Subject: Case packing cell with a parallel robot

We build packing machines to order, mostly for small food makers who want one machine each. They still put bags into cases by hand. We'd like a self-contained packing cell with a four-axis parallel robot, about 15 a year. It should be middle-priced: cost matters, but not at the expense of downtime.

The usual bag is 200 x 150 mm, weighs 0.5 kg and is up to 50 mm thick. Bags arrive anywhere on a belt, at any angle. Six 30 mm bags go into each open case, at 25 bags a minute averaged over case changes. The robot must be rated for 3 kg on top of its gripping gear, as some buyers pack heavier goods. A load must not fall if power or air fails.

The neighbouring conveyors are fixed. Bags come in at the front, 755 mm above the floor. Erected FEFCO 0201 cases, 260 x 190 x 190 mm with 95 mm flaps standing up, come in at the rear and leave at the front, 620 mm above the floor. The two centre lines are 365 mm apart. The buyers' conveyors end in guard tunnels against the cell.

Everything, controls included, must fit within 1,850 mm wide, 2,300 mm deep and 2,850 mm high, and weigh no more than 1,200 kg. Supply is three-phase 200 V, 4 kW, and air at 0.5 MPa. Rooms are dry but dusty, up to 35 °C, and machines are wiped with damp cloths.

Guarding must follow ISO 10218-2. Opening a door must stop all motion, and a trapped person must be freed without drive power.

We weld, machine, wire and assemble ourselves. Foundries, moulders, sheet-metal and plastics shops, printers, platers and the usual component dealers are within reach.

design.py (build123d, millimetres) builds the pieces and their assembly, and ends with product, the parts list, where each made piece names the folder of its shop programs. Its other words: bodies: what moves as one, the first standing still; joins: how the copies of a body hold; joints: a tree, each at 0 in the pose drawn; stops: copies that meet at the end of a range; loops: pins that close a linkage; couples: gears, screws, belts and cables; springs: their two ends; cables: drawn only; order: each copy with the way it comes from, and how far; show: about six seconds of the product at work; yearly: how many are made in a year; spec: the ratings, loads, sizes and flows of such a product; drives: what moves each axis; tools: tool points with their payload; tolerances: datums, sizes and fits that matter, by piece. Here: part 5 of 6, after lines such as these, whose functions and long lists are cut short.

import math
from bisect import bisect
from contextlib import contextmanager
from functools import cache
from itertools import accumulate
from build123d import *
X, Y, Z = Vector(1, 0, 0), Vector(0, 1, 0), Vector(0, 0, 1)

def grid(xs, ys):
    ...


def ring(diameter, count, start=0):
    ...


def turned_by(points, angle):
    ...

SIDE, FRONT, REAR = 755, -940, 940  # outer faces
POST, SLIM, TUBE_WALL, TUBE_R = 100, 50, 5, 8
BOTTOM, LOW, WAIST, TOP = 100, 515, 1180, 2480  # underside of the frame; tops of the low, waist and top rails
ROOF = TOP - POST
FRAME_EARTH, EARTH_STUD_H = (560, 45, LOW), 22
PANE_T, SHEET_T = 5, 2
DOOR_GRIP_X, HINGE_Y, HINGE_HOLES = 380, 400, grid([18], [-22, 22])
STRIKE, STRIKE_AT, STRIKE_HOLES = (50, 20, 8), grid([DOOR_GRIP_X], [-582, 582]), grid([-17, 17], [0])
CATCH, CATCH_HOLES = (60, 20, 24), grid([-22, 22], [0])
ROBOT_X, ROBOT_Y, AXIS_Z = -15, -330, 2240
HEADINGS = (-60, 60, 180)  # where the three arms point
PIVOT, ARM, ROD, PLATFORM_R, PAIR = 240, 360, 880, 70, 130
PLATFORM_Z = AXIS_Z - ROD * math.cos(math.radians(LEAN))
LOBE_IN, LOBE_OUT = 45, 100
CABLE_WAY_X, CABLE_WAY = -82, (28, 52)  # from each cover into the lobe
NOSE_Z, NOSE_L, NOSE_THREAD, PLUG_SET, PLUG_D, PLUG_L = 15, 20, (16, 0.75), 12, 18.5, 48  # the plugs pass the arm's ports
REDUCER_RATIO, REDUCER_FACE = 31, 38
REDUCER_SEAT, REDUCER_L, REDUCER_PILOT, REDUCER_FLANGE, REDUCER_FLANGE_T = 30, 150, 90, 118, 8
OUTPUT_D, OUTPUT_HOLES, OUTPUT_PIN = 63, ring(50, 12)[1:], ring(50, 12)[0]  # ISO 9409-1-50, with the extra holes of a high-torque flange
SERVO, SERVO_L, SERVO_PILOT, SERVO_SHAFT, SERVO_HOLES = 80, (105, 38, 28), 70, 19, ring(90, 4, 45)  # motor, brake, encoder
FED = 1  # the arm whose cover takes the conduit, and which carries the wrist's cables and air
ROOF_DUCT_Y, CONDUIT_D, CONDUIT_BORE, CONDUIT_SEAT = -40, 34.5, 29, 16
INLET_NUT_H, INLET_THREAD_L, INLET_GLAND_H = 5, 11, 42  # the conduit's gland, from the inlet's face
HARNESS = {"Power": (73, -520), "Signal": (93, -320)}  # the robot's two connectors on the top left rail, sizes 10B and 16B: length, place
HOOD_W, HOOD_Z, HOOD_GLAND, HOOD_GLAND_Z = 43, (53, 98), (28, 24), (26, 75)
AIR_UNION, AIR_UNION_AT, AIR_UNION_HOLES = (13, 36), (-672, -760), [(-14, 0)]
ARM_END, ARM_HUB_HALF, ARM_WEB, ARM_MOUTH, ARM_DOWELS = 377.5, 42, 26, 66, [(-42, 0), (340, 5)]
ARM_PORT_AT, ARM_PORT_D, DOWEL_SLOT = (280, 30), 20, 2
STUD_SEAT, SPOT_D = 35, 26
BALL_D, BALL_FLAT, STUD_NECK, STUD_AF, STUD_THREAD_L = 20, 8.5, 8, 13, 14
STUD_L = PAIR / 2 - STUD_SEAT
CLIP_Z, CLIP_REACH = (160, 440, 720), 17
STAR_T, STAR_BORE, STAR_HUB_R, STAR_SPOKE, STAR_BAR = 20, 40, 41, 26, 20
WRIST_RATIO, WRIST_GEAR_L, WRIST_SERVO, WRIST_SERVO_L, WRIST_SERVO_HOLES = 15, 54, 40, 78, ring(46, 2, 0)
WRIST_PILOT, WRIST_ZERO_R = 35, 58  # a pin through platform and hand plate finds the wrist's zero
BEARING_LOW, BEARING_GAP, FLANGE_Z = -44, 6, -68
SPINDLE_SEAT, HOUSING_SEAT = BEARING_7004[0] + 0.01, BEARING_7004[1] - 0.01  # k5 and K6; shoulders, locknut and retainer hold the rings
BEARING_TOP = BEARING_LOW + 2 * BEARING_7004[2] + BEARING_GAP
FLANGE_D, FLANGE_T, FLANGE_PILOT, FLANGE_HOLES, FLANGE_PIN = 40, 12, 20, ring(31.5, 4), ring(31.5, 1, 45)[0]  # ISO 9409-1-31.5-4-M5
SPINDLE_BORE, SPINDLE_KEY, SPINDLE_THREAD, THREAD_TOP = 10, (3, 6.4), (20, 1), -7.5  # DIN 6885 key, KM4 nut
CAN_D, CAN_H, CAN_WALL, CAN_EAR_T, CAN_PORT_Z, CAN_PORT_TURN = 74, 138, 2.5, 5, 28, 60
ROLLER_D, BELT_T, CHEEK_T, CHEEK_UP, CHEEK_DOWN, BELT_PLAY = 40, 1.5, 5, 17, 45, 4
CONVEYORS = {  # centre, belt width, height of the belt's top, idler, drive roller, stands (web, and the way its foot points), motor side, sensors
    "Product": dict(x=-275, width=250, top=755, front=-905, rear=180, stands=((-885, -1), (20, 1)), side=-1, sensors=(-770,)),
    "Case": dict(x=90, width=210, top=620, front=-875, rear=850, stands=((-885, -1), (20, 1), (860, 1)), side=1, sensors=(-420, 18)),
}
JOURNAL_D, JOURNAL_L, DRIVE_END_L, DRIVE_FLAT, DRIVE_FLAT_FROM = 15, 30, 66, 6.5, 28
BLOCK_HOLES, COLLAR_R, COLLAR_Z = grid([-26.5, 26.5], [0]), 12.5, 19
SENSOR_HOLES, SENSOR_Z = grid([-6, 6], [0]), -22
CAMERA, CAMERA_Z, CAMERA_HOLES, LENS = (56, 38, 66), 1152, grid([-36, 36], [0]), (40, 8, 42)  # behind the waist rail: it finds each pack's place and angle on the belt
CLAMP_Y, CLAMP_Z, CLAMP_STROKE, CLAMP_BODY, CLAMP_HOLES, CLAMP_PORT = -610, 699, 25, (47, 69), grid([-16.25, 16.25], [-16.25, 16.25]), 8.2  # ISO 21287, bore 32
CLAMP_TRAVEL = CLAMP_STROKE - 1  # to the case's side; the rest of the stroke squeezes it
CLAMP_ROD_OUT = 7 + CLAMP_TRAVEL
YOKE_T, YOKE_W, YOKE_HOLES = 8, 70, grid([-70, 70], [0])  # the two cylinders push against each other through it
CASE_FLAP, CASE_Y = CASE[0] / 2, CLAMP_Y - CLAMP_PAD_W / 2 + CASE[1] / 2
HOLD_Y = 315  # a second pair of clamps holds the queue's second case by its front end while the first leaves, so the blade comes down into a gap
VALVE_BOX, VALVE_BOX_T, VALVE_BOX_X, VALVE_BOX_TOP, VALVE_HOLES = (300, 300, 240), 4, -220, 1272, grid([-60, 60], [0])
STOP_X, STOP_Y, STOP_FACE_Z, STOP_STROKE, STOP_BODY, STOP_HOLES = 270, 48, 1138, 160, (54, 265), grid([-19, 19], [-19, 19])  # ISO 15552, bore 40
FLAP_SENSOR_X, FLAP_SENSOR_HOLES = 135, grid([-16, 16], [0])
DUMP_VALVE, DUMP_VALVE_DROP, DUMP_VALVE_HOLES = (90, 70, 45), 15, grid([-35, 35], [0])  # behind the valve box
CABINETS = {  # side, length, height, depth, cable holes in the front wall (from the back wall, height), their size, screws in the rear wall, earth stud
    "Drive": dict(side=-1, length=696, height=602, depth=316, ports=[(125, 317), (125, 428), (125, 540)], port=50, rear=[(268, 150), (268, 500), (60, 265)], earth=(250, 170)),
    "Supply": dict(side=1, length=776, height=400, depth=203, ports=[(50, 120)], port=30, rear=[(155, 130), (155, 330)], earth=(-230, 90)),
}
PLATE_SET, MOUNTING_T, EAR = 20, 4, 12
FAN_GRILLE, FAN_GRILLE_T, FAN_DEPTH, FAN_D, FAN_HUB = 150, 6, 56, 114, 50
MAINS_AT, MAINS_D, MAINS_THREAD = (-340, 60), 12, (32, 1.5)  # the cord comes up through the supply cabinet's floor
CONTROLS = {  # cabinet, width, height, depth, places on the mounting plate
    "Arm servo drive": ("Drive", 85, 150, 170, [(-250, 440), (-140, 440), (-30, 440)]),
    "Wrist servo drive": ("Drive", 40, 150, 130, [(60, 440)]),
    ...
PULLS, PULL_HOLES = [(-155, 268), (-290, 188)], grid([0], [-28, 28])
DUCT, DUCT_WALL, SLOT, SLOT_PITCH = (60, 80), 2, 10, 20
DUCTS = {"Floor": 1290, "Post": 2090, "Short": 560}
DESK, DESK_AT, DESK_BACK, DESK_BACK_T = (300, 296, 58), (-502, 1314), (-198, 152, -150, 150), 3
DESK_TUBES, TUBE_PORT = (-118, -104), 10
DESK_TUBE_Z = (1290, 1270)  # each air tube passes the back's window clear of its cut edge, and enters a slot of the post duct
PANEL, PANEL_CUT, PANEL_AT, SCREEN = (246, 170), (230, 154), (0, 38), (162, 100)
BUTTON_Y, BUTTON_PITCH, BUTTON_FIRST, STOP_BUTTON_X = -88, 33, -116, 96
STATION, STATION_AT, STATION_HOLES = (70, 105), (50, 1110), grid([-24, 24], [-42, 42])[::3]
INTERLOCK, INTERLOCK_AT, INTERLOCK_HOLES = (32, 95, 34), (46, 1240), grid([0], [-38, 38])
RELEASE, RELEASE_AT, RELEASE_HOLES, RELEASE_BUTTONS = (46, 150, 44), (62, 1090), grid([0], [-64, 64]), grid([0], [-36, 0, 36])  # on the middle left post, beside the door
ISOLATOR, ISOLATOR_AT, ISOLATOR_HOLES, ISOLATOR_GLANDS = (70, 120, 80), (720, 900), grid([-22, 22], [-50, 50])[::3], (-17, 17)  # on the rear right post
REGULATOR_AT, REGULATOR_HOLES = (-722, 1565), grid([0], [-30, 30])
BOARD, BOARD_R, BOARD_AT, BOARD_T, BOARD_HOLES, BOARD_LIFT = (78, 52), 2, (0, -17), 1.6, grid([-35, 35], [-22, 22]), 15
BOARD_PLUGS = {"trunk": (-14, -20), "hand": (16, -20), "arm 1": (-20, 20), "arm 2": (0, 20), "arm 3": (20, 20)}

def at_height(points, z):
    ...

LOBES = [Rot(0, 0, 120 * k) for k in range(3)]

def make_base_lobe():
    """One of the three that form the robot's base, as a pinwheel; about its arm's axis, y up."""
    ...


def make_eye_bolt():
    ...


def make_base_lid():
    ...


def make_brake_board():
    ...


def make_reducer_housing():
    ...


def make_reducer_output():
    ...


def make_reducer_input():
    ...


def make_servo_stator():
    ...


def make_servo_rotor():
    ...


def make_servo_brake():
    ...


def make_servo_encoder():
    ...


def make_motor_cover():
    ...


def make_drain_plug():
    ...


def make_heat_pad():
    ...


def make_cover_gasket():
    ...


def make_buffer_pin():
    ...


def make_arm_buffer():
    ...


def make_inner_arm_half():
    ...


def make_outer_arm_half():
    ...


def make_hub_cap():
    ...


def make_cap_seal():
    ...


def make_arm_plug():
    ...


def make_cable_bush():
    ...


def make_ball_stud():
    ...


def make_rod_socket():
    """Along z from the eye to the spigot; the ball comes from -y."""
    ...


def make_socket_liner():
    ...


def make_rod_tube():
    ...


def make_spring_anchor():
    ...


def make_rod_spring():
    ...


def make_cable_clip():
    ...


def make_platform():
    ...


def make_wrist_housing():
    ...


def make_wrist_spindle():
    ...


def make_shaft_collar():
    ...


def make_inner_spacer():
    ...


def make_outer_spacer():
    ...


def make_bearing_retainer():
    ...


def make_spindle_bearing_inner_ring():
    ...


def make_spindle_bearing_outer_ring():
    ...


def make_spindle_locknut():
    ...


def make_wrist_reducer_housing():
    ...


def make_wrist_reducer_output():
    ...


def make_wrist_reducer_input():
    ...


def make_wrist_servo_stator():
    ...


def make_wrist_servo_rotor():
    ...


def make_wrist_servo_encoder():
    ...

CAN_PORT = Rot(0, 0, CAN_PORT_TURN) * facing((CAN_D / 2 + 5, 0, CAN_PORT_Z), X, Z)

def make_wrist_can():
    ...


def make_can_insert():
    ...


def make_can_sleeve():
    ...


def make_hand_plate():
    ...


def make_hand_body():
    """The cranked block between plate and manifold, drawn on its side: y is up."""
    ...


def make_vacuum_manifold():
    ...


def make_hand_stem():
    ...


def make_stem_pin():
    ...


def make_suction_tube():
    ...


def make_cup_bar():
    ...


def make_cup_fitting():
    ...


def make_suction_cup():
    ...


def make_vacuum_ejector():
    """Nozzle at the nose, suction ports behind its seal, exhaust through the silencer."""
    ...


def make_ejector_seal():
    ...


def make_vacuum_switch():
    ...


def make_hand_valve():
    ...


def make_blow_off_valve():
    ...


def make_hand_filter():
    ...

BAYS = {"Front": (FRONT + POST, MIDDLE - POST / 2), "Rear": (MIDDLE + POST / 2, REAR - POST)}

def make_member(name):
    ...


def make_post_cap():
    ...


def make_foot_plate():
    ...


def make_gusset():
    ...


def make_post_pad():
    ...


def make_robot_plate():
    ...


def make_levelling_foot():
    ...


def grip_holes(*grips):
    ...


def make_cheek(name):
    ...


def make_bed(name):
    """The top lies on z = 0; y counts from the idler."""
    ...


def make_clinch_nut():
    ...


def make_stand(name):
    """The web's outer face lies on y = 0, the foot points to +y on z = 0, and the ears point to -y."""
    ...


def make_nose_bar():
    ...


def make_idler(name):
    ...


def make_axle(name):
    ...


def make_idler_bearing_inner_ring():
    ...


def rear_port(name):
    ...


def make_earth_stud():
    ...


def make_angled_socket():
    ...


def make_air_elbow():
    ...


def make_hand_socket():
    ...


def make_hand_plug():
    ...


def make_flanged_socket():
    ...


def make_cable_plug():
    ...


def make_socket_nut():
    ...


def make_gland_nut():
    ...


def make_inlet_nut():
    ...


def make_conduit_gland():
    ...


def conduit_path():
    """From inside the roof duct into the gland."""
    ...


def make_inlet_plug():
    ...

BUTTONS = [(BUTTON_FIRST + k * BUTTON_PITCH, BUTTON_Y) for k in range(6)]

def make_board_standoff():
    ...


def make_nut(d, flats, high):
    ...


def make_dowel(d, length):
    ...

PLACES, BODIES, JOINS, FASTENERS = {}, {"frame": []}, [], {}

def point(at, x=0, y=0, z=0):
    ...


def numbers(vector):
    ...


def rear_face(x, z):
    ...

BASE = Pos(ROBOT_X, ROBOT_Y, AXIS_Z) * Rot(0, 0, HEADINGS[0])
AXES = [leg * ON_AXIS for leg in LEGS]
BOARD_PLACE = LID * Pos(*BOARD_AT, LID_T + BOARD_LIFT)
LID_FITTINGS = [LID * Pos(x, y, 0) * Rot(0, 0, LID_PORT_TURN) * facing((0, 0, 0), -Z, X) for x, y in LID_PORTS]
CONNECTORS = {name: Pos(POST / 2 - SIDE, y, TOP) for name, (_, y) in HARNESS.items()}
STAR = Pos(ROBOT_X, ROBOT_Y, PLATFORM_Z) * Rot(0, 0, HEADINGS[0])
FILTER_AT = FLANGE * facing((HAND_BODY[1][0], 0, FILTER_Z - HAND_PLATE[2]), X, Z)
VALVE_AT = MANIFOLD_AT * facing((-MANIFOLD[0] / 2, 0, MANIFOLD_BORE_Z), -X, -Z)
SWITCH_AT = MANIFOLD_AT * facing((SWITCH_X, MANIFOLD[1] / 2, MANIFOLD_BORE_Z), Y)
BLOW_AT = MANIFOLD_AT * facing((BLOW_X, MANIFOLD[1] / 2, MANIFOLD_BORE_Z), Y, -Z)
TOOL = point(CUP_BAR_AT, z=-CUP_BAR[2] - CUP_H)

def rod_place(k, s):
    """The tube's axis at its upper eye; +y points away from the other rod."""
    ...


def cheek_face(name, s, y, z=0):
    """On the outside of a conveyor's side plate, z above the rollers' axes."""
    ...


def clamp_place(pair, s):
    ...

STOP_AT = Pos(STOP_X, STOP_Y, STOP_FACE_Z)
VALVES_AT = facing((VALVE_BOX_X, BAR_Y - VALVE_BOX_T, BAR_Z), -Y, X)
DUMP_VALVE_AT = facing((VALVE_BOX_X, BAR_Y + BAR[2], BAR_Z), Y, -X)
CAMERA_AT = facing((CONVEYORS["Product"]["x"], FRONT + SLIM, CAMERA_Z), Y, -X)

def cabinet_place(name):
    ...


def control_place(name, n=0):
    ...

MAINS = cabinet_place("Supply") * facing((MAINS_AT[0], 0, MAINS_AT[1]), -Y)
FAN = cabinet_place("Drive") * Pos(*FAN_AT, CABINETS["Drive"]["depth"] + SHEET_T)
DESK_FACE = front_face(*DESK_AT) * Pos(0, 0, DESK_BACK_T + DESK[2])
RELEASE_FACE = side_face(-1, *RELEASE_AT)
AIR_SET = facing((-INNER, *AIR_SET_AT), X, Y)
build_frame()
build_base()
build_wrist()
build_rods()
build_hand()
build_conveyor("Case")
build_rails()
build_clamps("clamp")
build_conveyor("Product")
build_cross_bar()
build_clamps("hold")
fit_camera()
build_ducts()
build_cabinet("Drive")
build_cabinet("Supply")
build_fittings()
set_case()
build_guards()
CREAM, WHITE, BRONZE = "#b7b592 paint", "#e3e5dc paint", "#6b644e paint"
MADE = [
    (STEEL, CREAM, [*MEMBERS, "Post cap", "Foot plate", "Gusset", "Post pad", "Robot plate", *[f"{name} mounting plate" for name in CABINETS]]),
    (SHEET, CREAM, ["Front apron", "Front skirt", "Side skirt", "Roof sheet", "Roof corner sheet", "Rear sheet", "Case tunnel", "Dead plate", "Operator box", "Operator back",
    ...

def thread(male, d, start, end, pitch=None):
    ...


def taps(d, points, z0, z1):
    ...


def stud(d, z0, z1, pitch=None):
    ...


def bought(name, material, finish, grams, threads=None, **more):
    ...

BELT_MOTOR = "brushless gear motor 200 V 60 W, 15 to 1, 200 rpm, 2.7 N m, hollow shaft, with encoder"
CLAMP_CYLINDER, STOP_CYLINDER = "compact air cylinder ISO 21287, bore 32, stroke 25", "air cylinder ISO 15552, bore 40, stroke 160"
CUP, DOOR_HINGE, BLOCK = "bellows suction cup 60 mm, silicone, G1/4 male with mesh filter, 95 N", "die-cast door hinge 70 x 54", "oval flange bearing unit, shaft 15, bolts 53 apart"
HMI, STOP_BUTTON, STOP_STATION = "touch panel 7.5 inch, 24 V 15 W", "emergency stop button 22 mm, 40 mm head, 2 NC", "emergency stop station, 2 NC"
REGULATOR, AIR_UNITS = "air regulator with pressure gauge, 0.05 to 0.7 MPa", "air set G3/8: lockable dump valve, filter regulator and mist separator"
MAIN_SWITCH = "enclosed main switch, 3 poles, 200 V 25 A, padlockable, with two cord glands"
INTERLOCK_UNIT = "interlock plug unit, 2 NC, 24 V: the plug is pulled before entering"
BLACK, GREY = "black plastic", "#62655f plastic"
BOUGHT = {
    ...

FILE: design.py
    "Flange bearing ring": bought(BLOCK, "steel", "steel", 45, [thread(False, 4, (0, COLLAR_R, COLLAR_Z), (0, JOURNAL_D / 2, COLLAR_Z))]),
    "Gear motor case": bought(BELT_MOTOR, "aluminium", "#3c3e3a paint", 1700),
    "Gear motor hub": bought(BELT_MOTOR, "steel", "steel", 110),
    "Photo sensor": bought("photoelectric sensor, diffuse, 24 V", "ABS", BLACK, 25),
    "Flap sensor": bought("laser distance sensor, 100 to 1000 mm, to 1 mm, 24 V", "ABS", "#3a3d38 plastic", 55),
    "Camera": bought("smart camera with ring light and 6 mm lens, 24 V 6 W, Ethernet", "aluminium", "black paint", 210),
    "Clamp cylinder body": bought(CLAMP_CYLINDER, "aluminium", "#8d9487 anodised aluminium", 294, taps(6, CLAMP_HOLES, 0, 12)),
    "Clamp cylinder rod": bought(CLAMP_CYLINDER, "steel", "chrome", 52, taps(8, [(0, 0)], CLAMP_BODY[1] + CLAMP_ROD_OUT, CLAMP_BODY[1] + CLAMP_ROD_OUT - 14)),
    "Pad sleeve": bought("flanged compression limiter for M8, 12 x 6, collar 22", "brass", "brass", 8),
    "Pad washer": {"bought": "ISO7089 M8"},
    "Stop cylinder body": bought(STOP_CYLINDER, "aluminium", "#85897b anodised aluminium", 900, taps(6, STOP_HOLES, 0, 16)),

    "Stop cylinder rod": bought(STOP_CYLINDER, "steel", "chrome", 460, stud(12, -30, -54, 1.25)),
    "Valve block": bought("manifold of five 5/2 solenoid valves, 24 V 1 W each", "aluminium", "aluminium", 900, taps(6, VALVE_HOLES, 0, 14)),
    "Dump valve": bought("safety exhaust valve G1/4, two channels, monitored, with soft start, 24 V 3 W: it vents when off", "aluminium", "#3c3e3a paint", 650),
    "Slide bush": bought("linear ball bush 16 x 28 x 70, long, flanged, 1230 N", "bearing steel 100Cr6", "steel", 200),
    "Case": bought("corrugated case 260 x 190 x 190", "card", "#c9c9bb paint", 160, prop=True),
    **{f"{name} duct{part}": bought(f"slotted wiring duct {DUCT[0]} x {DUCT[1]}{part and ', its lid'}, {length} long", "PVC", GREY, round(length * weight), **more)
       for name, length in DUCTS.items() for part, weight, more in (("", 0.45, {}), (" lid", 0.15, {"flexible": True}))},
    "Arm servo drive": bought("servo drive 3 x 200 V 1 kW with safe torque off", "ABS", BLACK, 1800),
    "Wrist servo drive": bought("servo drive 200 V 100 W with safe torque off", "ABS", BLACK, 800),
    "Conveyor drive": bought("brushless motor drive 200 V 60 W", "ABS", "light grey plastic", 600),
    "Machine controller": bought("machine controller with EtherCAT and 32 I/O, 24 V 30 W", "ABS", BLACK, 1100),
    "Encoder battery": bought("encoder battery unit with a lithium thionyl chloride cell, 3.6 V 2.6 Ah", "ABS", BLACK, 40),
    "Drive terminal strip": bought("terminal strip, 18 ways, 24 V 10 A", "PA6", GREY, 150),
    "Diode module": bought("diode module, eight diodes with a terminal at each end, 24 V 3 A", "PA6", GREY, 70),
    "Circuit protector": bought("electronic circuit breaker, 24 V, four adjustable channels: three set to 2 A, one to 3 A", "ABS", GREY, 170),
    "Cabinet fan": bought("filter fan 24 V 8 W, 80 m3/h, snap-in for a 125 mm square cut-out, with mat, finger guard and plug-in terminal", "ABS", "light grey plastic", 480),
    "Isolator box": bought(MAIN_SWITCH, "PC", "light grey plastic", 330),
    "Isolator handle": bought(MAIN_SWITCH, "PA6", "red plastic", 30),
    "Main breaker": bought("earth leakage circuit breaker, 3 poles, 200 V 20 A", "bakelite", "light grey plastic", 450),
    **{f"{name} protector": bought("circuit breaker, 2 poles, 200 V 6 A", "bakelite", "light grey plastic", 220) for name in CABINETS},
    "Contactor": bought("contactor, 3 poles, 32 A, coil 24 V", "bakelite", GREY, 480),
    "Safety relay": bought("safety relay, two channels, manual reset, four safety contacts 24 V 4 A", "ABS", "yellow plastic", 180),
    "Power supply": bought("power supply 200 V to 24 V 240 W", "aluminium", "aluminium", 900),
    "Terminal strip": bought("terminal strip, 20 ways, 32 A, with earth terminals", "PA6", GREY, 260),
    "Earth stud": bought("weld-on earth stud M6 with nuts and toothed washers", "steel", "copper", 12),
    "Cover pull": bought("recessed pull 80 x 26", "zinc", "chrome", 70, taps(4, PULL_HOLES, 0, 7)),
    "Large grommet": bought("open grommet for a 50 mm hole in 2 mm sheet", "rubber", "black rubber", 9),
    "Small grommet": bought("open grommet for a 30 mm hole in 2 mm sheet", "rubber", "black rubber", 4),
    "Tube grommet": bought("open grommet for a 10 mm hole in 2 mm sheet", "rubber", "black rubber", 0.5),
    "Touch panel": bought(HMI, "ABS", BLACK, 1100),
    "Touch screen": bought(HMI, "glass", "#27332e paint", 60),
    "Touch screen bed": bought(HMI, "foam", "black rubber", 1),
    **{f"{colour} button": bought(f"push button 16 mm, {colour.lower()}, 24 V 3 A", "PA6", f"{shade} plastic", 14, stud(16, 0, -14, 1))
       for colour, shade in (("Green", "#1f6b35"), ("Yellow", "#b5ad4a"), ("Black", "black"))},
    "Button nut": bought("ring nut M16 x 1", "PA6", BLACK, 1, [thread(False, 16, (0, 0, 0), (0, 0, 5), 1)]),
    "Stop button body": bought(STOP_BUTTON, "PA6", "yellow plastic", 42, stud(22, 0, -14, 1.5)),
    "Stop button head": bought(STOP_BUTTON, "PA6", "red plastic", 14),
    "Stop button nut": bought("ring nut M22 x 1.5", "PA6", GREY, 3, [thread(False, 22, (0, 0, 0), (0, 0, 6), 1.5)]),
    "Stop station base": bought(STOP_STATION, "PC", BLACK, 110),
    "Stop station lid": bought(STOP_STATION, "PC", "yellow plastic", 70),
    "Stop station head": bought(STOP_STATION, "PA6", "red plastic", 14),
    "Interlock switch": bought(INTERLOCK_UNIT, "PA6", BLACK, 110),
    "Interlock plug": bought(INTERLOCK_UNIT, "PA6", BLACK, 20),
    "Release station": bought("control station with three guarded push buttons, spring return, 2 NO each, 24 V 3 A", "PC", "light grey plastic", 240),
    "Hand regulator": bought(REGULATOR, "aluminium", WHITE, 190),
    "Regulator gauge": bought(REGULATOR, "steel", "#55584f paint", 60),
    "Air set": bought(AIR_UNITS, "aluminium", "#4b5547 paint", 1500),
    "Air set knob": bought(AIR_UNITS, "PA6", "red plastic", 25),
    "Bow handle": bought("bow handle, holes 110 apart, M6", "PA6-GF30", BLACK, 40, taps(6, grip_holes((0, 0)), 0, 10)),
    "Hinge fixed leaf": bought(DOOR_HINGE, "zinc", "#aab1b4 paint", 80),
    "Hinge moving leaf": bought(DOOR_HINGE, "zinc", "#aab1b4 paint", 60),
    "Door catch": bought("coded safety switch with holding magnet 30 N, two channels, for wiring in series, 24 V", "PA6", BLACK, 60),
    "Door strike": bought("coded actuator with pole plate, two M4 threads", "steel", "blackened steel", 25, taps(4, STRIKE_HOLES, 0, STRIKE[2])),
}
PIECES = {name: {"folder": name.lower().replace(" ", "_"), "material": material, "finish": finish} for material, finish, names in MADE for name in names}
PIECES["Ball stud"]["threads"] = stud(8, -STUD_L - 2.5, -STUD_L - STUD_THREAD_L)
for name, s in (("Inner arm half", 1), ("Outer arm half", -1)):
    PIECES[name]["threads"] = [thread(False, 8, (ARM, 0, s * STUD_SEAT), (ARM, 0, s * (STUD_SEAT - STUD_THREAD_L - 2)))]
PIECES["Platform"]["threads"] = [thread(False, 8, point(lobe, PLATFORM_R, s * STUD_SEAT), point(lobe, PLATFORM_R, s * (STUD_SEAT - STUD_THREAD_L - 2))) for lobe in LOBES for s in (-1, 1)]


def fit(at, position, size="H7"):
    return {"at": numbers(at), "size": size, "position": position, "ra": 1.6}


TOLERANCES = {
    "Inner arm half": {"general": "ISO 2768-mK", "datums": [[0, 0, REDUCER_FACE], [0, -OUTPUT_D / 2, REDUCER_FACE + 2]], "features": [fit((ARM_DOWELS[0][0] + 2.5, ARM_DOWELS[0][1], 4), 0.05)]},
    "Base lobe": {"general": "ISO 2768-mK", "datums": [[-50, 0, REDUCER_FACE + REDUCER_SEAT]], "features": [fit((REDUCER_PILOT / 2, 0, LOBE_IN + 10), 0.1)]},
    "Wrist housing": {"general": "ISO 2768-mK", "datums": [[31, 0, -STAR_T / 2], [WRIST_PILOT / 2, 0, 7]],
                      "features": [fit((HOUSING_SEAT / 2, 0, BEARING_LOW + 6), 0.03, "JS6"), fit((WRIST_PILOT / 2, 0, 7), 0.03)]},
    "Wrist spindle": {"general": "ISO 2768-mK", "datums": [[0, -12, FLANGE_Z], [0, -SPINDLE_SEAT / 2, BEARING_LOW + 6]],
                      "features": [fit((0, -SPINDLE_SEAT / 2, BEARING_LOW + 6), 0.03, "js6"), fit((0, -SPINDLE_BORE / 2, BEARING_TOP), 0.03),
                                   fit((0, -FLANGE_D / 2, FLANGE_Z + 6), 0.04, "h8"), fit((0, -FLANGE_PILOT / 2, FLANGE_Z + 3), 0.04)]},
    "together": [["Base lobe", "Base lobe"]],
}


# ================================================================ the work cycle
def reach(x, y, z, turn=0):
    """The joint values that bring the cups to a point."""
    pose = {"wrist": turn}
    for k, heading in enumerate(HEADINGS):
        (u, v), = turned_by([(x - ROBOT_X, y - ROBOT_Y)], -heading)
        u, w = u + PLATFORM_R - PIVOT, AXIS_Z - (z + PLATFORM_Z - TOOL.Z)
        far = math.hypot(u, w)
        pose[f"arm {k + 1}"] = round(math.degrees(math.atan2(w, u) - math.acos((ARM**2 + far**2 + v**2 - ROD**2) / (2 * ARM * far))), 1)
    return pose


PICK, DROP, CLEAR_Z = (CONVEYORS["Product"]["x"], -520), (CONVEYORS["Case"]["x"], CASE_Y), 975
SHOW = [
    {"move": {**reach(*PICK, CLEAR_Z - 60, -90), "product belt drive": -720, "case stop": STOP_STROKE}, "seconds": 1.1},
    {"move": reach(*PICK, CONVEYORS["Product"]["top"] + 30, -90), "seconds": 0.6},
    {"move": reach(*PICK, CLEAR_Z, -90), "seconds": 0.6},
    {"move": {**reach(*DROP, CLEAR_Z, 90), "product belt drive": -1440}, "seconds": 1.0},
    {"move": reach(*DROP, CONVEYORS["Case"]["top"] + 60, 90), "seconds": 0.8},
    {"move": {**reach(*DROP, CLEAR_Z, 90), "left hold": CLAMP_TRAVEL, "right hold": CLAMP_TRAVEL}, "seconds": 0.7},
    {"move": {"arm 1": 0, "arm 2": 0, "arm 3": 0, "wrist": 0, "left clamp": -CLAMP_TRAVEL, "right clamp": -CLAMP_TRAVEL, "case stop": 0}, "seconds": 0.8},
    {"move": {"case belt drive": 600, "case": round(math.radians(600) * (ROLLER_D + BELT_T) / 2)}, "seconds": 0.7},
]


# ================================================================ cables and air
# Rails: 3 x 200 V, 20 A, from the mains cord (4 x 2.5) through the lockable isolator and the main breaker, and through two contactors to the arm drives (13 A in all);
#        200 V, 6 A, behind a protector each, for the power supply and for the three small drives;
#        24 V from the power supply, through the circuit protector's four channels: controller and fan (2 A); panel, sensors, hand and brake release (3 A); safety relay (2 A); safe 24 V (2 A);
#        safe 24 V, through the safety relay's contacts, for the brakes (1.2 A) and the valve block; 3.6 V from a battery at each servo drive, for its encoder.
#        Each 200 V cable has an earth core; both cabinets and the frame have an earth stud. All 24 V cores are 0.34 mm2 or more.
# The robot's lines go up the post duct to a power connector (four motors), a screened signal connector (four encoders and the trunk) and an air union on the top rail.
# From there they run unbroken through roof duct, conduit and gland, each to its own plug; they lie in a loop in cover 2, which is drawn off along them.
# Arm motors (6 A, 18 A peak) and their encoders: arm servo drives 1 to 3, a cable 4 x 0.75 and a shielded cable each.
# Arm brakes (24 V, 0.4 A): the brake board's three arm plugs; its trunk cable brings safe 24 V and the controller's release lines, each through the diode module.
# Brake release without drive power: while it is held, each button of the release station feeds the board and one release line, through the diode module's other
# four diodes, from the panel's 24 V, which stays on with a door open or a stop pressed. The drives stay off, and their shorted windings damp the arm.
# Wrist motor and encoder (1 A, 3 A peak): wrist servo drive; its hybrid cable is plugged at the base's lid (M16) and at the can, and runs through arm 2 and along rod 3.
# Hand valve, blow-off valve and vacuum switch: controller, through the brake board's hand plug and the lid's M12 socket, by the same way.
# Gear motors and their encoders: conveyor drives 1 and 2. Valve block, flap sensor, camera, touch panel and buttons: controller.
# Cabinet fan (24 V, 0.33 A): drive terminal strip; it runs whenever the controller is on. Its lead has slack, and is unplugged at the fan once the cover is drawn off.
# Both stop buttons, the interlock plug and the eight door switches: two channels to the safety relay. It opens the servo drives' safe-torque-off inputs,
# drops both contactors and the dump valve, and cuts safe 24 V: the brakes shut and the cylinders are vented, whatever the controller does.
# Air, 0.5 MPa behind the air set: through the dump valve to the valve block and its five cylinders; and, ahead of the dump valve,
# by the hand regulator, filter and valve to the ejector's nozzle. The ejector draws on the cups through manifold, suction tube and cup bar.
# Without power the hand valve stays open, and without air the ejector's non-return valve shuts: the load is let go only by the blow-off valve.
CABLES = []
LEAD, POWER, SIGNAL, SAFE, EARTH, AIR, HOSE = "black rubber", "#3b3b3b rubber", "#6c6f68 rubber", "#b89b1e rubber", "#5f9b2e rubber", "#d9dbd0 plastic", "black plastic"
CONDUIT_WAYS, GLAND_WAYS = ring(21, 9) + [(0, 0)], ring(14, 5)


def cable(d, finish, *route):
    """A cable round its corners; a body's name among them holds for those that follow. Between two bodies it hangs in wide bends."""
    body, corners = "frame", []
    for item in route:
        if isinstance(item, str):
            body = item
        else:
            corners.append((body, Vector(item)))
    through = [(*corners[0], corners[1][1] - corners[0][1])]
    for k, ((before, a), (body, b), (after, c)) in enumerate(zip(corners, corners[1:], corners[2:])):
        back, on = (b - a).normalized(), (c - b).normalized()
        room = min((b - a).length / (1.05 if k == 0 else 2.02), (c - b).length / (1.05 if k == len(corners) - 3 else 2.02))
        run = min(room, (4 if before == after else 12) * d * math.tan(math.radians(back.get_angle(on)) / 2))
        through += [(body, b - back * run, back), (body, b + on * run, on)] if run > 1 else [(body, b, back + on)]
    through.append((*corners[-1], corners[-1][1] - corners[-2][1]))
    CABLES.append({"d": d, "finish": finish, "through": [[body, [round(v, 2) for v in at], numbers(out.normalized())] for body, at, out in through]})


def terminal(unit, n=0, end=1, along=0, lift=45):
    """From the face of a unit's upper (1) or lower (-1) terminal block straight out."""
    _, _, h, deep, _ = CONTROLS[unit]
    return [point(control_place(unit, n), along, end * 0.3 * h, z) for z in (deep, deep + lift)]


def link(d, finish, a, b, x):
    """Two terminals of one cabinet, joined in the plane x."""
    cable(d, finish, a[0], (x, a[0].Y, a[0].Z), (x, b[0].Y, b[0].Z), b[0])


def earth_stud(name):
    return [point(cabinet_place(name), *CABINETS[name]["earth"], PLATE_SET + MOUNTING_T + EARTH_STUD_H)]


def out_of_drive_cabinet(start, plane, port, x, dz=0):
    """From a terminal, in its wiring plane, through a hole in the front wall."""
    z = BOTTOM + POST + CABINETS["Drive"]["ports"][port][1] + dz
    return [start[0], (plane, start[0].Y, start[0].Z), (plane, -640, z), (x, -640, z), (x, -745, z)]


def into_post_duct(x, z):
    """Through a slot in its rear wall."""
    return [(x, -795, z), (x, -860, z)]


def through_conduit(k):
    """One of ten places in the conduit's bore, from the roof duct to the gland's inner end."""
    path, across, points = conduit_path(), Y, []
    for n in range(25):
        at, on = path.position_at(n / 24), path.tangent_at(n / 24)
        across = (across - on * across.dot(on)).normalized()
        a, b = CONDUIT_WAYS[k]
        points.append(BASE.position + at + across * a + on.cross(across) * b)
    return [*points, points[-1] + on * (INLET_GLAND_H - CONDUIT_SEAT + INLET_THREAD_L + 19 + 7 * (k % 3))]


def connector_gland(name, half, n):
    """A place in the gland of a connector's housing (0) or hood (1), and one before it."""
    (a, b), y = GLAND_WAYS[n], -HARNESS[name][0] / 2 - HOOD_GLAND[1]
    return [point(CONNECTORS[name], a, y - out, HOOD_GLAND_Z[half] + b) for out in (40, 0)]


def to_connector(name, n, x, y):
    """Up the post duct, and along the top rail."""
    before, mouth = connector_gland(name, 0, n)
    beside = [(before.X + 55, -720, before.Z), before + X * 55] * (name == "Signal")
    return [(x, y, TOP + 14), *beside, before, mouth]


def to_cover(k, start):
    """Over the roof, along the roof duct and through the conduit."""
    inside = through_conduit(k)
    return [*start, (-560, start[-1].Y, start[-1].Z), (-430 + 8 * k, inside[0].Y, inside[0].Z), *inside]


def from_connector(name, n, k):
    return to_cover(k, connector_gland(name, 1, n)[::-1])


def service_loop(k):
    """Toward the cover's closed end, and back to its mouth."""
    x, y = -86 + 7 * (k % 3), 22 + 7 * (k // 3)
    return [point(AXES[FED], x, s * y, z) for s, z in ((1, 245), (1, 300 + y), (-1, 300 + y), (-1, 175))]


def cable_way(k, y, row=0):
    """From a cover through the lobe into the base's room; y is the height over the axes."""
    return [point(AXES[k], x - row, y, z + row) for x, z in ((CABLE_WAY_X, 135), (CABLE_WAY_X, 70), (-215, 70), (-235, 25))]


def motor_socket(k, y):
    return [point(AXES[k], -53, y, REDUCER_FACE + REDUCER_L + z) for z in (30, 70)]


def board_plug(name):
    return [point(BOARD_PLACE, *BOARD_PLUGS[name], BOARD_T + z) for z in (45, 0)]


def to_lid(n):
    return [point(LID_FITTINGS[n], z=z) for z in (-55, -8)]


def to_wrist(n):
    """From the base's lid to the arm's axis, through the arm, and down its rod; n: wrist cable, air tube or hand cable."""
    axis, rod, (a, b) = AXES[FED], rod_place(FED, 1), ring(7.4, 3, 30)[n]
    start, (u, v), side = NOSE_L if n == 1 else PLUG_SET + PLUG_L, ARM_PORT_AT, (-5.6, 0.6, 5.9)[n]
    return [*(point(LID_FITTINGS[n], x, 0, NOSE_Z) for x in (start, 130)), point(axis, a - 10, -112, -150 - 8 * n), f"arm {FED + 1}", point(axis, a, b, -150 - 8 * n), point(axis, a, b, -75), point(axis, a, b, 0),
            point(axis, 105, 35 + b, a), point(axis, 200, 46 + b, 8 + a), point(axis, u + a, v + b, 4), point(axis, u + a, v + b, -60), point(axis, u + a, v + b, -150 - 8 * n),
            "rod 3", point(rod, side, 70 + 8 * n, -60), point(rod, side, CLIP_REACH, -CLIP_Z[0] + 40), point(rod, side, CLIP_REACH, -CLIP_Z[1]), point(rod, side, CLIP_REACH, -CLIP_Z[2] - 30)]


def wire_supply():
    x, y, _ = MAINS.position
    strip, stud_top = terminal("Terminal strip", end=-1, along=30)[0], earth_stud("Supply")[0]
    feed, load = (point(rear_face(*ISOLATOR_AT), a, -ISOLATOR[1] / 2 - 26, ISOLATOR[2] / 2) for a in ISOLATOR_GLANDS)
    cable(MAINS_D, LEAD, (300, feed.Y, MAINS_D / 2), (x + 30, feed.Y, MAINS_D / 2), (x + 30, feed.Y, 400), feed - Z * 120, feed)
    cable(MAINS_D, LEAD, load, load - Z * 100, (x, load.Y, 420), (x, load.Y, BOTTOM - 12), (x, y, BOTTOM - 12), (x, y, 255), (x, y + 80, 255), (690, y + 200, 240), (690, strip.Y, 240), (690, strip.Y, strip.Z), strip)
    link(9, POWER, terminal("Terminal strip", end=-1, along=5), terminal("Main breaker", end=-1), 742)
    earth = terminal("Terminal strip", end=-1, along=-18)[0]
    cable(4, EARTH, earth, (650, earth.Y, earth.Z), (650, earth.Y, 320), (630, stud_top.Y, 320), (615, stud_top.Y, stud_top.Z), stud_top)
    cable(4, EARTH, *out_of_rear_port("Supply", terminal("Terminal strip", end=-1, along=46), 676, 3)[:-1], (607.5, FRAME_EARTH[1], 560), (*FRAME_EARTH[:2], 560), Vector(FRAME_EARTH) + Z * EARTH_STUD_H)
    link(9, POWER, terminal("Main breaker", along=8), terminal("Contactor", 0), 700)
    link(9, POWER, terminal("Contactor", 0, -1), terminal("Contactor", 1, -1), 700)
    link(8, POWER, terminal("Main breaker", along=-8), terminal("Supply protector"), 735)
    link(5, POWER, terminal("Supply protector", end=-1), terminal("Power supply"), 730)
    link(6, POWER, terminal("Power supply", end=-1), terminal("Circuit protector", end=-1), 720)
    link(6, SIGNAL, terminal("Circuit protector"), terminal("Terminal strip", along=-20), 682)
    link(4, SIGNAL, terminal("Terminal strip", along=-40), terminal("Safety relay", along=4), 724)
    for n in (0, 1):
        link(3, SIGNAL, terminal("Safety relay", end=-1, along=-4 + 6 * n), terminal("Contactor", n, -1, 12), 712 + 6 * n)
    feeds = ((9, POWER, terminal("Contactor", 1), terminal("Arm servo drive", 2, along=-15), 595, 317),
             (5, SIGNAL, terminal("Terminal strip"), terminal("Drive terminal strip", end=-1, along=25), 603, 327),
             (4, EARTH, earth_stud("Supply"), earth_stud("Drive"), 603, 313),
             (5, SAFE, terminal("Safety relay", end=-1, along=-7), terminal("Drive terminal strip", end=-1, along=10), 607, 320))  # safe 24 V, and both channels of safe torque off
    for k, (d, finish, a, b, x, z) in enumerate(feeds):
        y = -902 + 9 * k
        cable(d, finish, a[0], (740 - 6 * k, a[0].Y, a[0].Z), (740 - 6 * k, -700, z + 25), (x, -700, z), (x, -812, z), (520 - 20 * k, -812, 250), (520 - 20 * k, y, 250 - 8 * k), (-500 + 20 * k, y, 250 - 8 * k),
              (-500 + 20 * k, -790, 250), *out_of_drive_cabinet(b, -690 - 12 * k, 0, -573 + 8 * k, -6)[::-1])
    chain = [("Arm servo drive", 0), ("Arm servo drive", 1), ("Arm servo drive", 2), ("Wrist servo drive", 0), ("Conveyor drive", 0), ("Conveyor drive", 1)]
    for a, b in (*zip(chain[:2], chain[1:]), (chain[2], ("Drive protector",))):
        link(9, POWER, terminal(*a, along=8), terminal(*b, along=-6), -668)
    for a, b in ((("Drive protector", 0, -1), chain[3]), *zip(chain[3:], chain[4:])):
        link(6, POWER, terminal(*a, along=8), terminal(*b, along=-6), -660)
    for a, b in zip(chain, chain[1:]):
        link(4, SIGNAL, terminal(*a, -1, 12), terminal(*b, -1, -12), -650)
    link(4, SIGNAL, terminal("Machine controller", along=-60), terminal("Arm servo drive", 0, -1, -20), -660)
    link(6, SIGNAL, terminal("Diode module", end=-1), terminal("Drive terminal strip", along=10), -600)
    link(8, SIGNAL, terminal("Drive terminal strip", end=-1, along=-20), terminal("Machine controller", end=-1, along=50), -600)
    for n, drive in enumerate(chain[:4]):
        link(4, SAFE, terminal("Drive terminal strip", along=-30 + 6 * n), terminal(*drive), -728 + 5 * n)  # safe torque off
        link(3, LEAD, terminal("Encoder battery", n), terminal(*drive, -1, 6), -644)


def wire_robot():
    for k in range(3):
        def across(y):
            return [*cable_way(FED, y), *cable_way(k, y)[::-1]]

        start, x = out_of_drive_cabinet(terminal("Arm servo drive", k, -1), -675 - 8 * k, 1, -574 + 8 * k, 4 * k - 4), -596 - 8 * k
        cable(6, POWER, *start, *into_post_duct(x, 650), *to_connector("Power", k, x, -860))
        back = [point(AXES[k], -53, 6, 175)] if k == FED else across(21 - 3 * k)
        cable(6, POWER, *from_connector("Power", k, k), *service_loop(k), *back, *motor_socket(k, 6))
        start, x = out_of_drive_cabinet(terminal("Arm servo drive", k, -1, 22), -679 - 8 * k, 2, -570 + 8 * k, -9), -612 - 8 * k
        cable(5, SIGNAL, *start, *into_post_duct(x, 750)[:1], (x, -848, 750), *to_connector("Signal", k, x, -848))
        encoder = [point(AXES[k], x, 0, REDUCER_FACE + REDUCER_L + sum(SERVO_L[:2]) + 13) for x in (CABLE_WAY_X, -54)]
        back = [] if k == FED else [*service_loop(3 + k), *across(-10 - 2.6 * k)]
        cable(5, SIGNAL, *from_connector("Signal", k, 3 + k), *back, point(AXES[k], CABLE_WAY_X, -16, 230), *encoder)
        cable(4, LEAD, *motor_socket(k, -8)[::-1], point(AXES[k], -56, -16, 190), *cable_way(k, -20), *board_plug(f"arm {k + 1}"))
    start = out_of_drive_cabinet(terminal("Drive terminal strip", along=25), -700, 1, -566, -12)
    cable(7, SIGNAL, *start, *into_post_duct(-620, 650), *to_connector("Signal", 4, -620, -860))
    cable(7, SIGNAL, *from_connector("Signal", 4, 9), *service_loop(9), *cable_way(FED, -4), *board_plug("trunk"))
    port = STAR * Pos(0, 0, STAR_T / 2) * CAN_PORT
    for name, finish, k, along, hole, y, z, row in (("Power", POWER, 6, 0, 1, -860, 650, 0), ("Signal", SIGNAL, 8, -6, 2, -848, 750, 7)):  # the wrist's motor and encoder
        start, x = out_of_drive_cabinet(terminal("Wrist servo drive", 0, -1, along), -708 - row, hole, -552 + row / 2, -6), -628 - row
        cable(5, finish, *start, *into_post_duct(x, z)[:1], (x, y, z), *to_connector(name, 3, x, y))
        cable(5, finish, *from_connector(name, 3, k), *service_loop(k), *cable_way(FED, 3, row), *(p + X * (row - 3.5) for p in to_lid(0)))
    cable(6, SIGNAL, *to_wrist(0), "platform", point(STAR, -115, 5, 70), point(STAR, -62, 12, 105), point(STAR, -28, 52, 150), *(point(port, PLUG_SET + PLUG_L + x, 0, NOSE_Z) for x in (50, 0)))
    can = STAR * Pos(0, 0, STAR_T / 2) * Rot(0, 0, CAN_PORT_TURN)
    for finish, y, r, z in ((EARTH, -2, 20.2, 20), (LEAD, 0, 20.7, 46), (SIGNAL, 2, 17.4, 68)):  # from the socket to the motor's frame, windings and encoder
        cable(2, finish, "platform", point(can, 34, y, CAN_PORT_Z), point(can, 29.5, y, CAN_PORT_Z), point(can, 29.5, y, WRIST_GEAR_L + z), point(can, r, y, WRIST_GEAR_L + z))
    hang = [point(STAR, -r, 0, z) for r, z in ((150, 40), (150, -170), (140, 30), (140, -190))]  # slack for half a turn each way
    cable(4, LEAD, *board_plug("hand")[::-1], *to_lid(2))
    cable(4, LEAD, *to_wrist(2), "platform", *hang[2:], "wrist", point(VALVE_AT, 120, 0, 90), point(VALVE_AT, 100, 0, 46), point(VALVE_AT, 70, 0, 46))
    cable(3, LEAD, "wrist", point(SWITCH_AT, z=28), point(SWITCH_AT, z=50), point(VALVE_AT, 62, -72, 46), point(VALVE_AT, 62, -12, 46))
    cable(3, LEAD, "wrist", point(BLOW_AT, 7.5, 0, 28), point(BLOW_AT, 45, 0, 28), point(VALVE_AT, 66, -50, 46), point(VALVE_AT, 66, -12, 46))
    union = [Vector(*AIR_UNION_AT, TOP + AIR_UNION[0] / 2 + 1) + Y * s * (AIR_UNION[1] / 2 + out) for s, out in ((-1, 40), (-1, 0), (1, 0), (1, 40))]
    cable(6, HOSE, *regulator_tube(1), (-636, -860, DESK_TUBE_Z[1]), (-636, -860, union[0].Z), *union[:2])
    cable(6, AIR, *to_cover(7, union[2:]), *service_loop(7), *cable_way(FED, 9), *to_lid(1))
    cable(6, AIR, *to_wrist(1), "platform", *hang[:2], "wrist", point(FILTER_AT, 0, -110, 9), point(FILTER_AT, 0, -33, 9))
    cable(6, HOSE, "wrist", point(FILTER_AT, 0, 33, 9), point(FILTER_AT, 0, 70, 9), point(VALVE_AT, -70, 70, 46), point(VALVE_AT, -70, 0, 46), point(VALVE_AT, -20, 0, 46))
    cable(4, HOSE, "wrist", point(VALVE_AT, 0, -19, 46), point(VALVE_AT, 0, -88, 46), point(BLOW_AT, z=66), point(BLOW_AT, z=44))


def regulator_tube(n):
    """From the regulator's side into the operator box, and on into the post duct."""
    x, z, y = DESK_AT[0] + DESK_TUBES[n], REGULATOR_AT[1] - 8 + 14 * n, FRONT - DESK_BACK_T - DESK[2] / 2
    return [(REGULATOR_AT[0] + 25, y, z), (x, y, z), (x, y, 1445), (x - 4, FRONT - 10, 1430), (x - 4, FRONT - 10, DESK_TUBE_Z[n]), (x - 4, -900, DESK_TUBE_Z[n])]


def wire_operator_box():
    def back(x, y, z):
        return point(DESK_FACE, x, y, z)

    start = out_of_drive_cabinet(terminal("Machine controller", along=70), -716, 2, -562)
    cable(6, SIGNAL, *start, *into_post_duct(-600, 770)[:1], (-600, -850, 770), (-600, -850, 1250), (-600, FRONT + 20, 1250), back(-90, -64, -50), back(-60, -20, -50), back(-60, 5, -40))
    for (x, y), (dx, finish) in grid(BUTTONS, ((-3, SIGNAL), (3, LEAD))):
        to = 0.8 * x + dx
        cable(2, finish, back(x + dx, y, -38), back(x + dx, y, -48), back(to, y + 28, -48), back(to, y + 28, -30), back(to, PANEL_AT[1] - PANEL_CUT[1] / 2 + 0.5, -30))
    relay = terminal("Safety relay", along=-4)[0]
    cable(4, SAFE, back(STOP_BUTTON_X, BUTTON_Y, -46), back(STOP_BUTTON_X - 15, BUTTON_Y + 4, -53), back(-112, BUTTON_Y + 4, -53), (-614, -876, 1230), (-614, -876, 330), (-614, -800, 330), (-440, -800, 260),
          (-440, -908, 260), (460, -908, 260), (460, -812, 260), (597, -812, 327), (597, -700, 327), (720, -700, 365), (720, relay.Y, relay.Z), relay)


def out_of_rear_port(name, start, plane, k):
    """From a terminal through the hole in a cabinet's rear wall; k: one of seven places in it."""
    (a, b), s = [*ring(15, 6), (0, 0)][k], CABINETS[name]["side"]
    x, z = s * (SIDE - SHEET_T - CABINETS[name]["depth"] + rear_port(name)[0]) + a, BOTTOM + POST + rear_port(name)[1] + b
    return [start[0], (plane, start[0].Y, start[0].Z), (plane, -50, z - 20), (x, -50, z), (x, 30, z)]


def wire_lanes():
    def outlet(unit, n, along, k):
        return out_of_rear_port("Drive", terminal(unit, n, -1 if unit == "Conveyor drive" else 1, along), -680 - 8 * k, k)

    motor = cheek_face("Product", -1, CONVEYORS["Product"]["rear"])
    cable(6, POWER, *outlet("Conveyor drive", 0, 0, 0), (-590, 180, 560), point(motor, 0, -135, 85), point(motor, 0, -74, 85))
    motor = cheek_face("Case", 1, CONVEYORS["Case"]["rear"])
    run = [(-610, 90), *grid([point(motor, z=85).X], [90, HOLD_Y + YOKE_W])]  # it stays low until it has passed under the holding clamps' yoke
    cable(6, POWER, *outlet("Conveyor drive", 1, 0, 5), *at_height(run, 535), point(motor, -120, -45, 85), point(motor, -34, -45, 85))
    for k, name, n, along in ((3, "Product", 0, -45), (4, "Case", 0, -35), (6, "Case", 1, -10)):
        sensor = point(cheek_face(name, -1, CONVEYORS[name]["sensors"][n], SENSOR_Z), 0, -8, 6)
        cable(4, LEAD, *outlet("Machine controller", 0, along, k), (-620, 72 + 2 * k, 516 + 3 * k), (sensor.X - 8, 72 + 2 * k, 516 + 3 * k), (sensor.X - 8, sensor.Y + 40, 516 + 3 * k), sensor - Z * 30, sensor)
    start, camera = out_of_drive_cabinet(terminal("Machine controller", along=45), -724, 2, -570, 8), point(CAMERA_AT, CAMERA[0] / 2, 0, CAMERA[2] / 2)
    cable(6, SIGNAL, *start, *into_post_duct(-590, 770)[:1], (-590, -850, 770), (-590, -850, 1150), (-590, -790, 1150), (-520, -790, 1150), camera - X * 150, camera)
    valves = point(VALVES_AT, -60, -73, 12)
    cable(6, SIGNAL, *outlet("Drive terminal strip", 0, 10, 1)[:-1], (-611, 50, 566), (-611, 50, 980), (-611, 120, 980), (valves.X, 120, 980), valves - Z * 150, valves)
    cable(4, LEAD, *outlet("Machine controller", 0, -25, 2)[:-1], (-619, 60, 566), (-619, 60, 1195), (-590, 126, 1200), (-560, 126, 1272), (60, 112, 1272), (FLAP_SENSOR_X - 22, 110, 1272))
    for k, (s, z) in enumerate((s, z) for s in (-1, 1) for z in (CLAMP_PORT, CLAMP_BODY[1] - CLAMP_PORT)):
        port, valves, x = point(clamp_place("clamp", s), 0, CLAMP_BODY[0] / 2 + 10, z), point(VALVES_AT, -30 + 14 * k, -73, 12), -115 + 9 * k
        lane = [(x, -530, 650)] if s < 0 else [(port.X, -530, 650), (port.X, -60 - 9 * k, 535), (x, -60 - 9 * k, 535)]
        cable(6, HOSE, port, port + Z * 60, (port.X, -550, port.Z + 60), *lane, (x, -60 - 9 * k, 650), (x, -60 - 9 * k, 900), valves - Z * 180, valves)
        port, valves, y = point(clamp_place("hold", s), 0, CLAMP_BODY[0] / 2 + 10, z), point(VALVES_AT, 39 + 13 * s, -70, 34 + 18 * (k % 2)), 200 + 9 * k
        lane = [(x, y, 620)] if s < 0 else [(port.X, y, 620), (port.X, y, 524), (x, y, 524)]
        cable(6, HOSE, port, (port.X, port.Y, 620), *([(port.X, 255, 620)] * (s < 0)), *lane, (x, y - 80, 620), (x, y - 80, 900), valves - Z * 200, valves)
    for k, z in enumerate((16, STOP_BODY[1] - 16)):
        port, valves, y = point(STOP_AT, STOP_BODY[0] / 2 + 14, 0, z), point(VALVES_AT, 30 + 14 * k, -73, 12), 95 - 7 * k
        cable(6, HOSE, port, port + X * 20, (port.X + 20, port.Y, 1260 + 22 * k), (port.X + 10, y, 1271), (-30 - 10 * k, y, 1271), (-30 - 10 * k, y, 990 + 10 * k), (valves.X, valves.Y, 990 + 10 * k), valves)

def wire_guards():
    relay, (y, z) = terminal("Safety relay", end=-1, along=6), STATION_AT
    cable(5, LEAD, *out_of_rear_port("Supply", relay, 728, 0)[:-1], (622, 50, 560), (622, 50, 980), (622, 104, 980), (SIDE + 16, 104, 980), (SIDE + 16, y, 980), (SIDE + 16, y, z - STATION[1] / 2))
    cable(5, LEAD, (SIDE + 17, INTERLOCK_AT[0], z + STATION[1] / 2), (SIDE + 17, INTERLOCK_AT[0], INTERLOCK_AT[1] - INTERLOCK[1] / 2 - 18))
    for s in (1, -1):
        start = out_of_rear_port("Supply", terminal("Terminal strip", along=30 + 10 * s), 690 + 5 * s, 3 + s)[:-1]
        across = [(611, 40, start[-1][2])] if s > 0 else [(611, 94, start[-1][2]), (590, 94, 520), (-595, 94, 520), (-595, 40, 590)]
        x, back, run = across[-1][0], s * (SIDE - PANE_T - STRIKE[2] - CATCH[1]), s * 680
        front, rear, corner = BAYS["Front"][0] + DOOR_GRIP_X, BAYS["Front"][1] - DOOR_GRIP_X, BAYS["Front"][0] + 5
        low, high = WAIST + 6, ROOF - 6
        cable(4, LEAD, *start, *across, (x, 40, 1205), (run, -40, low), (run, rear + 10, low), (back, rear + 10, low))
        cable(4, LEAD, (back, front - 10, low), (run, front - 10, low), (run, corner, low), (run, corner, high), (run, front - 10, high), (back, front - 10, high))
        for z in (low, high):
            cable(4, LEAD, (back, rear - 10, z), (run, rear - 10, z), (run, front + 10, z), (back, front + 10, z))
    station = point(RELEASE_FACE, 0, -RELEASE[1] / 2, RELEASE[2] / 2)
    cable(6, SIGNAL, station, (station.X, station.Y, 980), (station.X, 104, 980), (-630, 104, 980), (-630, 50, 980), (-630, 50, 820), (-630, -20, 820), (-530, -120, 820), (-530, -780, 820), (-530, -780, 525),
          *out_of_drive_cabinet(terminal("Diode module"), -740, 0, -562, 8)[::-1])
    coil = point(DUMP_VALVE_AT, -25, DUMP_VALVE[1] / 2 - DUMP_VALVE_DROP, 20)
    cable(5, LEAD, *out_of_rear_port("Supply", terminal("Safety relay"), 734, 1)[:-1], (619, 62, 566), (619, 62, 1195), (560, 85, 1200), (500, 90, 1280), (60, 90, 1280), (-20, 124, 1280), (-120, 124, 1272), coil + Z * 30, coil)


def pipe_air():
    inlet, outlet = point(AIR_SET, -100, -108, 44), point(AIR_SET, 100, -108, 30)
    cable(8, HOSE, (-635, 700, 4), (-635, -790, 4), (-635, -790, 310), (-635, -874, 310), (-635, -874, 2290), (-625, -780, 2290), inlet - Y * 40, inlet)
    valves = point(VALVES_AT, -75, -50, 12)
    into, out = point(DUMP_VALVE_AT, DUMP_VALVE[0] / 2, -30, 25), point(DUMP_VALVE_AT, -15, -DUMP_VALVE[1] / 2 - DUMP_VALVE_DROP, 25)
    cable(8, AIR, outlet, outlet + Y * 35, (-640, -455, 2100), (-640, -640, 2000), (-640, -640, 1200), (-630, -100, 1200), (-480, 40, 1190), (-440, into.Y, 1190), into - X * 70, into)
    cable(8, AIR, out, (out.X, out.Y, 995), (-340, 86, 995), (-340, 86, valves.Z), valves)
    tap = point(AIR_SET, 100, -108, 46)
    cable(6, AIR, tap, tap + Y * 30, (tap.X, -455, 2110), (-624, -790, 2070), (-624, -876, 2070), (-624, -876, DESK_TUBE_Z[0]), *regulator_tube(0)[::-1])


def wire_fan():
    link(4, LEAD, terminal("Drive terminal strip", end=-1, along=-5), [point(FAN, FAN_D / 2 - 2, 2 - FAN_D / 2, -FAN_DEPTH)], -630)


wire_supply()
wire_robot()
wire_operator_box()
wire_lanes()
wire_guards()
pipe_air()
wire_fan()


def copies(name, piece):
    return [at * piece for at in PLACES[name]]


if __name__ == "__main__":
    assembly = Compound(children=[
        *copies("Front left post", make_member("Front left post")),  # Front left post
        *copies("Front bottom rail", make_member("Front bottom rail")),  # Front bottom rail
        *copies("Front low rail", make_member("Front low rail")),  # Front low rail
        *copies("Front waist rail", make_member("Front waist rail")),  # Front waist rail
        *copies("Front top rail", make_member("Front top rail")),  # Front top rail
        *copies("Front right post", make_member("Front right post")),  # Front right post
        *copies("Front side bottom rail", make_member("Front side bottom rail")),  # Front side bottom rail
        *copies("Front side waist rail", make_member("Front side waist rail")),  # Front side waist rail
        *copies("Front side top rail", make_member("Front side top rail")),  # Front side top rail
        *copies("Middle right post", make_member("Middle right post")),  # Middle right post
        *copies("Middle left post", make_member("Middle left post")),  # Middle left post
        *copies("Rear side bottom rail", make_member("Rear side bottom rail")),  # Rear side bottom rail
        *copies("Rear side waist rail", make_member("Rear side waist rail")),  # Rear side waist rail
        *copies("Rear side top rail", make_member("Rear side top rail")),  # Rear side top rail
        *copies("Rear right post", make_member("Rear right post")),  # Rear right post
        *copies("Rear left post", make_member("Rear left post")),  # Rear left post
        *copies("Middle low rail", make_member("Middle low rail")),  # Middle low rail
        *copies("Earth stud", make_earth_stud()),  # Earth stud
        *copies("Rear bottom rail", make_member("Rear bottom rail")),  # Rear bottom rail
        *copies("Rear low rail", make_member("Rear low rail")),  # Rear low rail
        *copies("Rear waist rail", make_member("Rear waist rail")),  # Rear waist rail
        *copies("Rear top rail", make_member("Rear top rail")),  # Rear top rail
        *copies("Roof rail", make_member("Roof rail")),  # Roof rail
        *copies("Front mullion", make_member("Front mullion")),  # Front mullion
        *copies("Rear mullion", make_member("Rear mullion")),  # Rear mullion
        *copies("Front roof beam", make_member("Front roof beam")),  # Front roof beam
        *copies("Rear roof beam", make_member("Rear roof beam")),  # Rear roof beam
        *copies("Left roof beam", make_member("Left roof beam")),  # Left roof beam
        *copies("Roof brace", make_member("Roof brace")),  # Roof brace
        *copies("Robot plate", make_robot_plate()),  # Robot plate
        *copies("Post cap", make_post_cap()),  # Post cap
        *copies("Foot plate", make_foot_plate()),  # Foot plate
        *copies("Gusset", make_gusset()),  # Gusset
        *copies("Post pad", make_post_pad()),  # Post pad
        *copies("Levelling foot", make_levelling_foot()),  # Levelling foot
        *copies("Foot nut", make_nut(20, 30, 18)),  # Foot nut
        *copies("Base lobe", make_base_lobe()),  # Base lobe
        *copies("Dowel 10x70", make_dowel(10, 70)),  # Dowel 10x70
        *copies("Dowel 10x24", make_dowel(10, 24)),  # Dowel 10x24
        *copies("Eye bolt", make_eye_bolt()),  # Eye bolt
        *copies("Reducer housing", make_reducer_housing()),  # Reducer housing
        *copies("Reducer output", make_reducer_output()),  # Reducer output
        *copies("Reducer input", make_reducer_input()),  # Reducer input
        *copies("Servo stator", make_servo_stator()),  # Servo stator
        *copies("Servo rotor", make_servo_rotor()),  # Servo rotor
        *copies("Servo brake", make_servo_brake()),  # Servo brake
        *copies("Servo encoder", make_servo_encoder()),  # Servo encoder
        *copies("Heat pad", make_heat_pad()),  # Heat pad
        *copies("Cover gasket", make_cover_gasket()),  # Cover gasket
        *copies("Motor cover", make_motor_cover()),  # Motor cover
        *copies("Inlet plug", make_inlet_plug()),  # Inlet plug
        *copies("Inlet nut", make_inlet_nut()),  # Inlet nut
        *copies("Drain plug", make_drain_plug()),  # Drain plug
        *copies("Buffer pin", make_buffer_pin()),  # Buffer pin
        *copies("Arm buffer", make_arm_buffer()),  # Arm buffer
        *copies("Dowel 6x16", make_dowel(6, 16)),  # Dowel 6x16
        *copies("Inner arm half", make_inner_arm_half()),  # Inner arm half
        *copies("Dowel 5x12", make_dowel(5, 12)),  # Dowel 5x12
        *copies("Outer arm half", make_outer_arm_half()),  # Outer arm half
        *copies("Hub cap", make_hub_cap()),  # Hub cap
        *copies("Cap seal", make_cap_seal()),  # Cap seal
        *copies("Arm plug", make_arm_plug()),  # Arm plug
        *copies("Ball stud", make_ball_stud()),  # Ball stud
        *copies("Conduit gland", make_conduit_gland()),  # Conduit gland
        *copies("Cable bush", make_cable_bush()),  # Cable bush
        *copies("Base lid", make_base_lid()),  # Base lid
        *copies("Board standoff", make_board_standoff()),  # Board standoff
        *copies("Brake board", make_brake_board()),  # Brake board
        *copies("Air elbow", make_air_elbow()),  # Air elbow
        *copies("Gland nut", make_gland_nut()),  # Gland nut
        *copies("Angled socket", make_angled_socket()),  # Angled socket
        *copies("Socket nut", make_socket_nut()),  # Socket nut
        *copies("Cable plug", make_cable_plug()),  # Cable plug
        *copies("Hand socket", make_hand_socket()),  # Hand socket
        *copies("Hand plug", make_hand_plug()),  # Hand plug
        *copies("Wrist housing", make_wrist_housing()),  # Wrist housing
        *copies("Wrist spindle", make_wrist_spindle()),  # Wrist spindle
        *copies("Bearing retainer", make_bearing_retainer()),  # Bearing retainer
        *copies("Spindle bearing inner ring", make_spindle_bearing_inner_ring()),  # Spindle bearing inner ring
        *copies("Spindle bearing outer ring", make_spindle_bearing_outer_ring()),  # Spindle bearing outer ring
        *copies("Inner spacer", make_inner_spacer()),  # Inner spacer
        *copies("Outer spacer", make_outer_spacer()),  # Outer spacer
        *copies("Spindle locknut", make_spindle_locknut()),  # Spindle locknut
        *copies("Shaft collar", make_shaft_collar()),  # Shaft collar
        *copies("Platform", make_platform()),  # Platform
        *copies("Wrist reducer housing", make_wrist_reducer_housing()),  # Wrist reducer housing
        *copies("Wrist reducer output", make_wrist_reducer_output()),  # Wrist reducer output
        *copies("Wrist reducer input", make_wrist_reducer_input()),  # Wrist reducer input
        *copies("Wrist servo stator", make_wrist_servo_stator()),  # Wrist servo stator
        *copies("Wrist servo rotor", make_wrist_servo_rotor()),  # Wrist servo rotor
        *copies("Wrist servo encoder", make_wrist_servo_encoder()),  # Wrist servo encoder
        *copies("Wrist can", make_wrist_can()),  # Wrist can
        *copies("Can sleeve", make_can_sleeve()),  # Can sleeve
        *copies("Can insert", make_can_insert()),  # Can insert
        *copies("Flanged socket", make_flanged_socket()),  # Flanged socket
        *copies("Rod tube", make_rod_tube()),  # Rod tube
        *copies("Rod socket", make_rod_socket()),  # Rod socket
        *copies("Socket liner", make_socket_liner()),  # Socket liner
        *copies("Spring anchor", make_spring_anchor()),  # Spring anchor
        *copies("Rod spring", make_rod_spring()),  # Rod spring
        *copies("Cable clip", make_cable_clip()),  # Cable clip
        *copies("Hand plate", make_hand_plate()),  # Hand plate
        *copies("Vacuum manifold", make_vacuum_manifold()),  # Vacuum manifold
        *copies("Hand body", make_hand_body()),  # Hand body
        *copies("Suction tube", make_suction_tube()),  # Suction tube
        *copies("Hand stem", make_hand_stem()),  # Hand stem
        *copies("Cup bar", make_cup_bar()),  # Cup bar
        *copies("Stem pin", make_stem_pin()),  # Stem pin
        *copies("Hand valve", make_hand_valve()),  # Hand valve
        *copies("Vacuum switch", make_vacuum_switch()),  # Vacuum switch
        *copies("Blow-off valve", make_blow_off_valve()),  # Blow-off valve
        *copies("Vacuum ejector", make_vacuum_ejector()),  # Vacuum ejector
        *copies("Ejector seal", make_ejector_seal()),  # Ejector seal
        *copies("Hand filter", make_hand_filter()),  # Hand filter
        *copies("Cup fitting", make_cup_fitting()),  # Cup fitting
        *copies("Suction cup", make_suction_cup()),  # Suction cup
        *copies("Case stand", make_stand("Case")),  # Case stand
        *copies("Nose bar", make_nose_bar()),  # Nose bar
        *copies("Case cheek", make_cheek("Case")),  # Case cheek
        *copies("Case bed", make_bed("Case")),  # Case bed
        *copies("Clinch nut", make_clinch_nut()),  # Clinch nut
        *copies("Case idler", make_idler("Case")),  # Case idler
        *copies("Case axle", make_axle("Case")),  # Case axle
        *copies("Idler bearing inner ring", make_idler_bearing_inner_ring()),  # Idler bearing inner ring
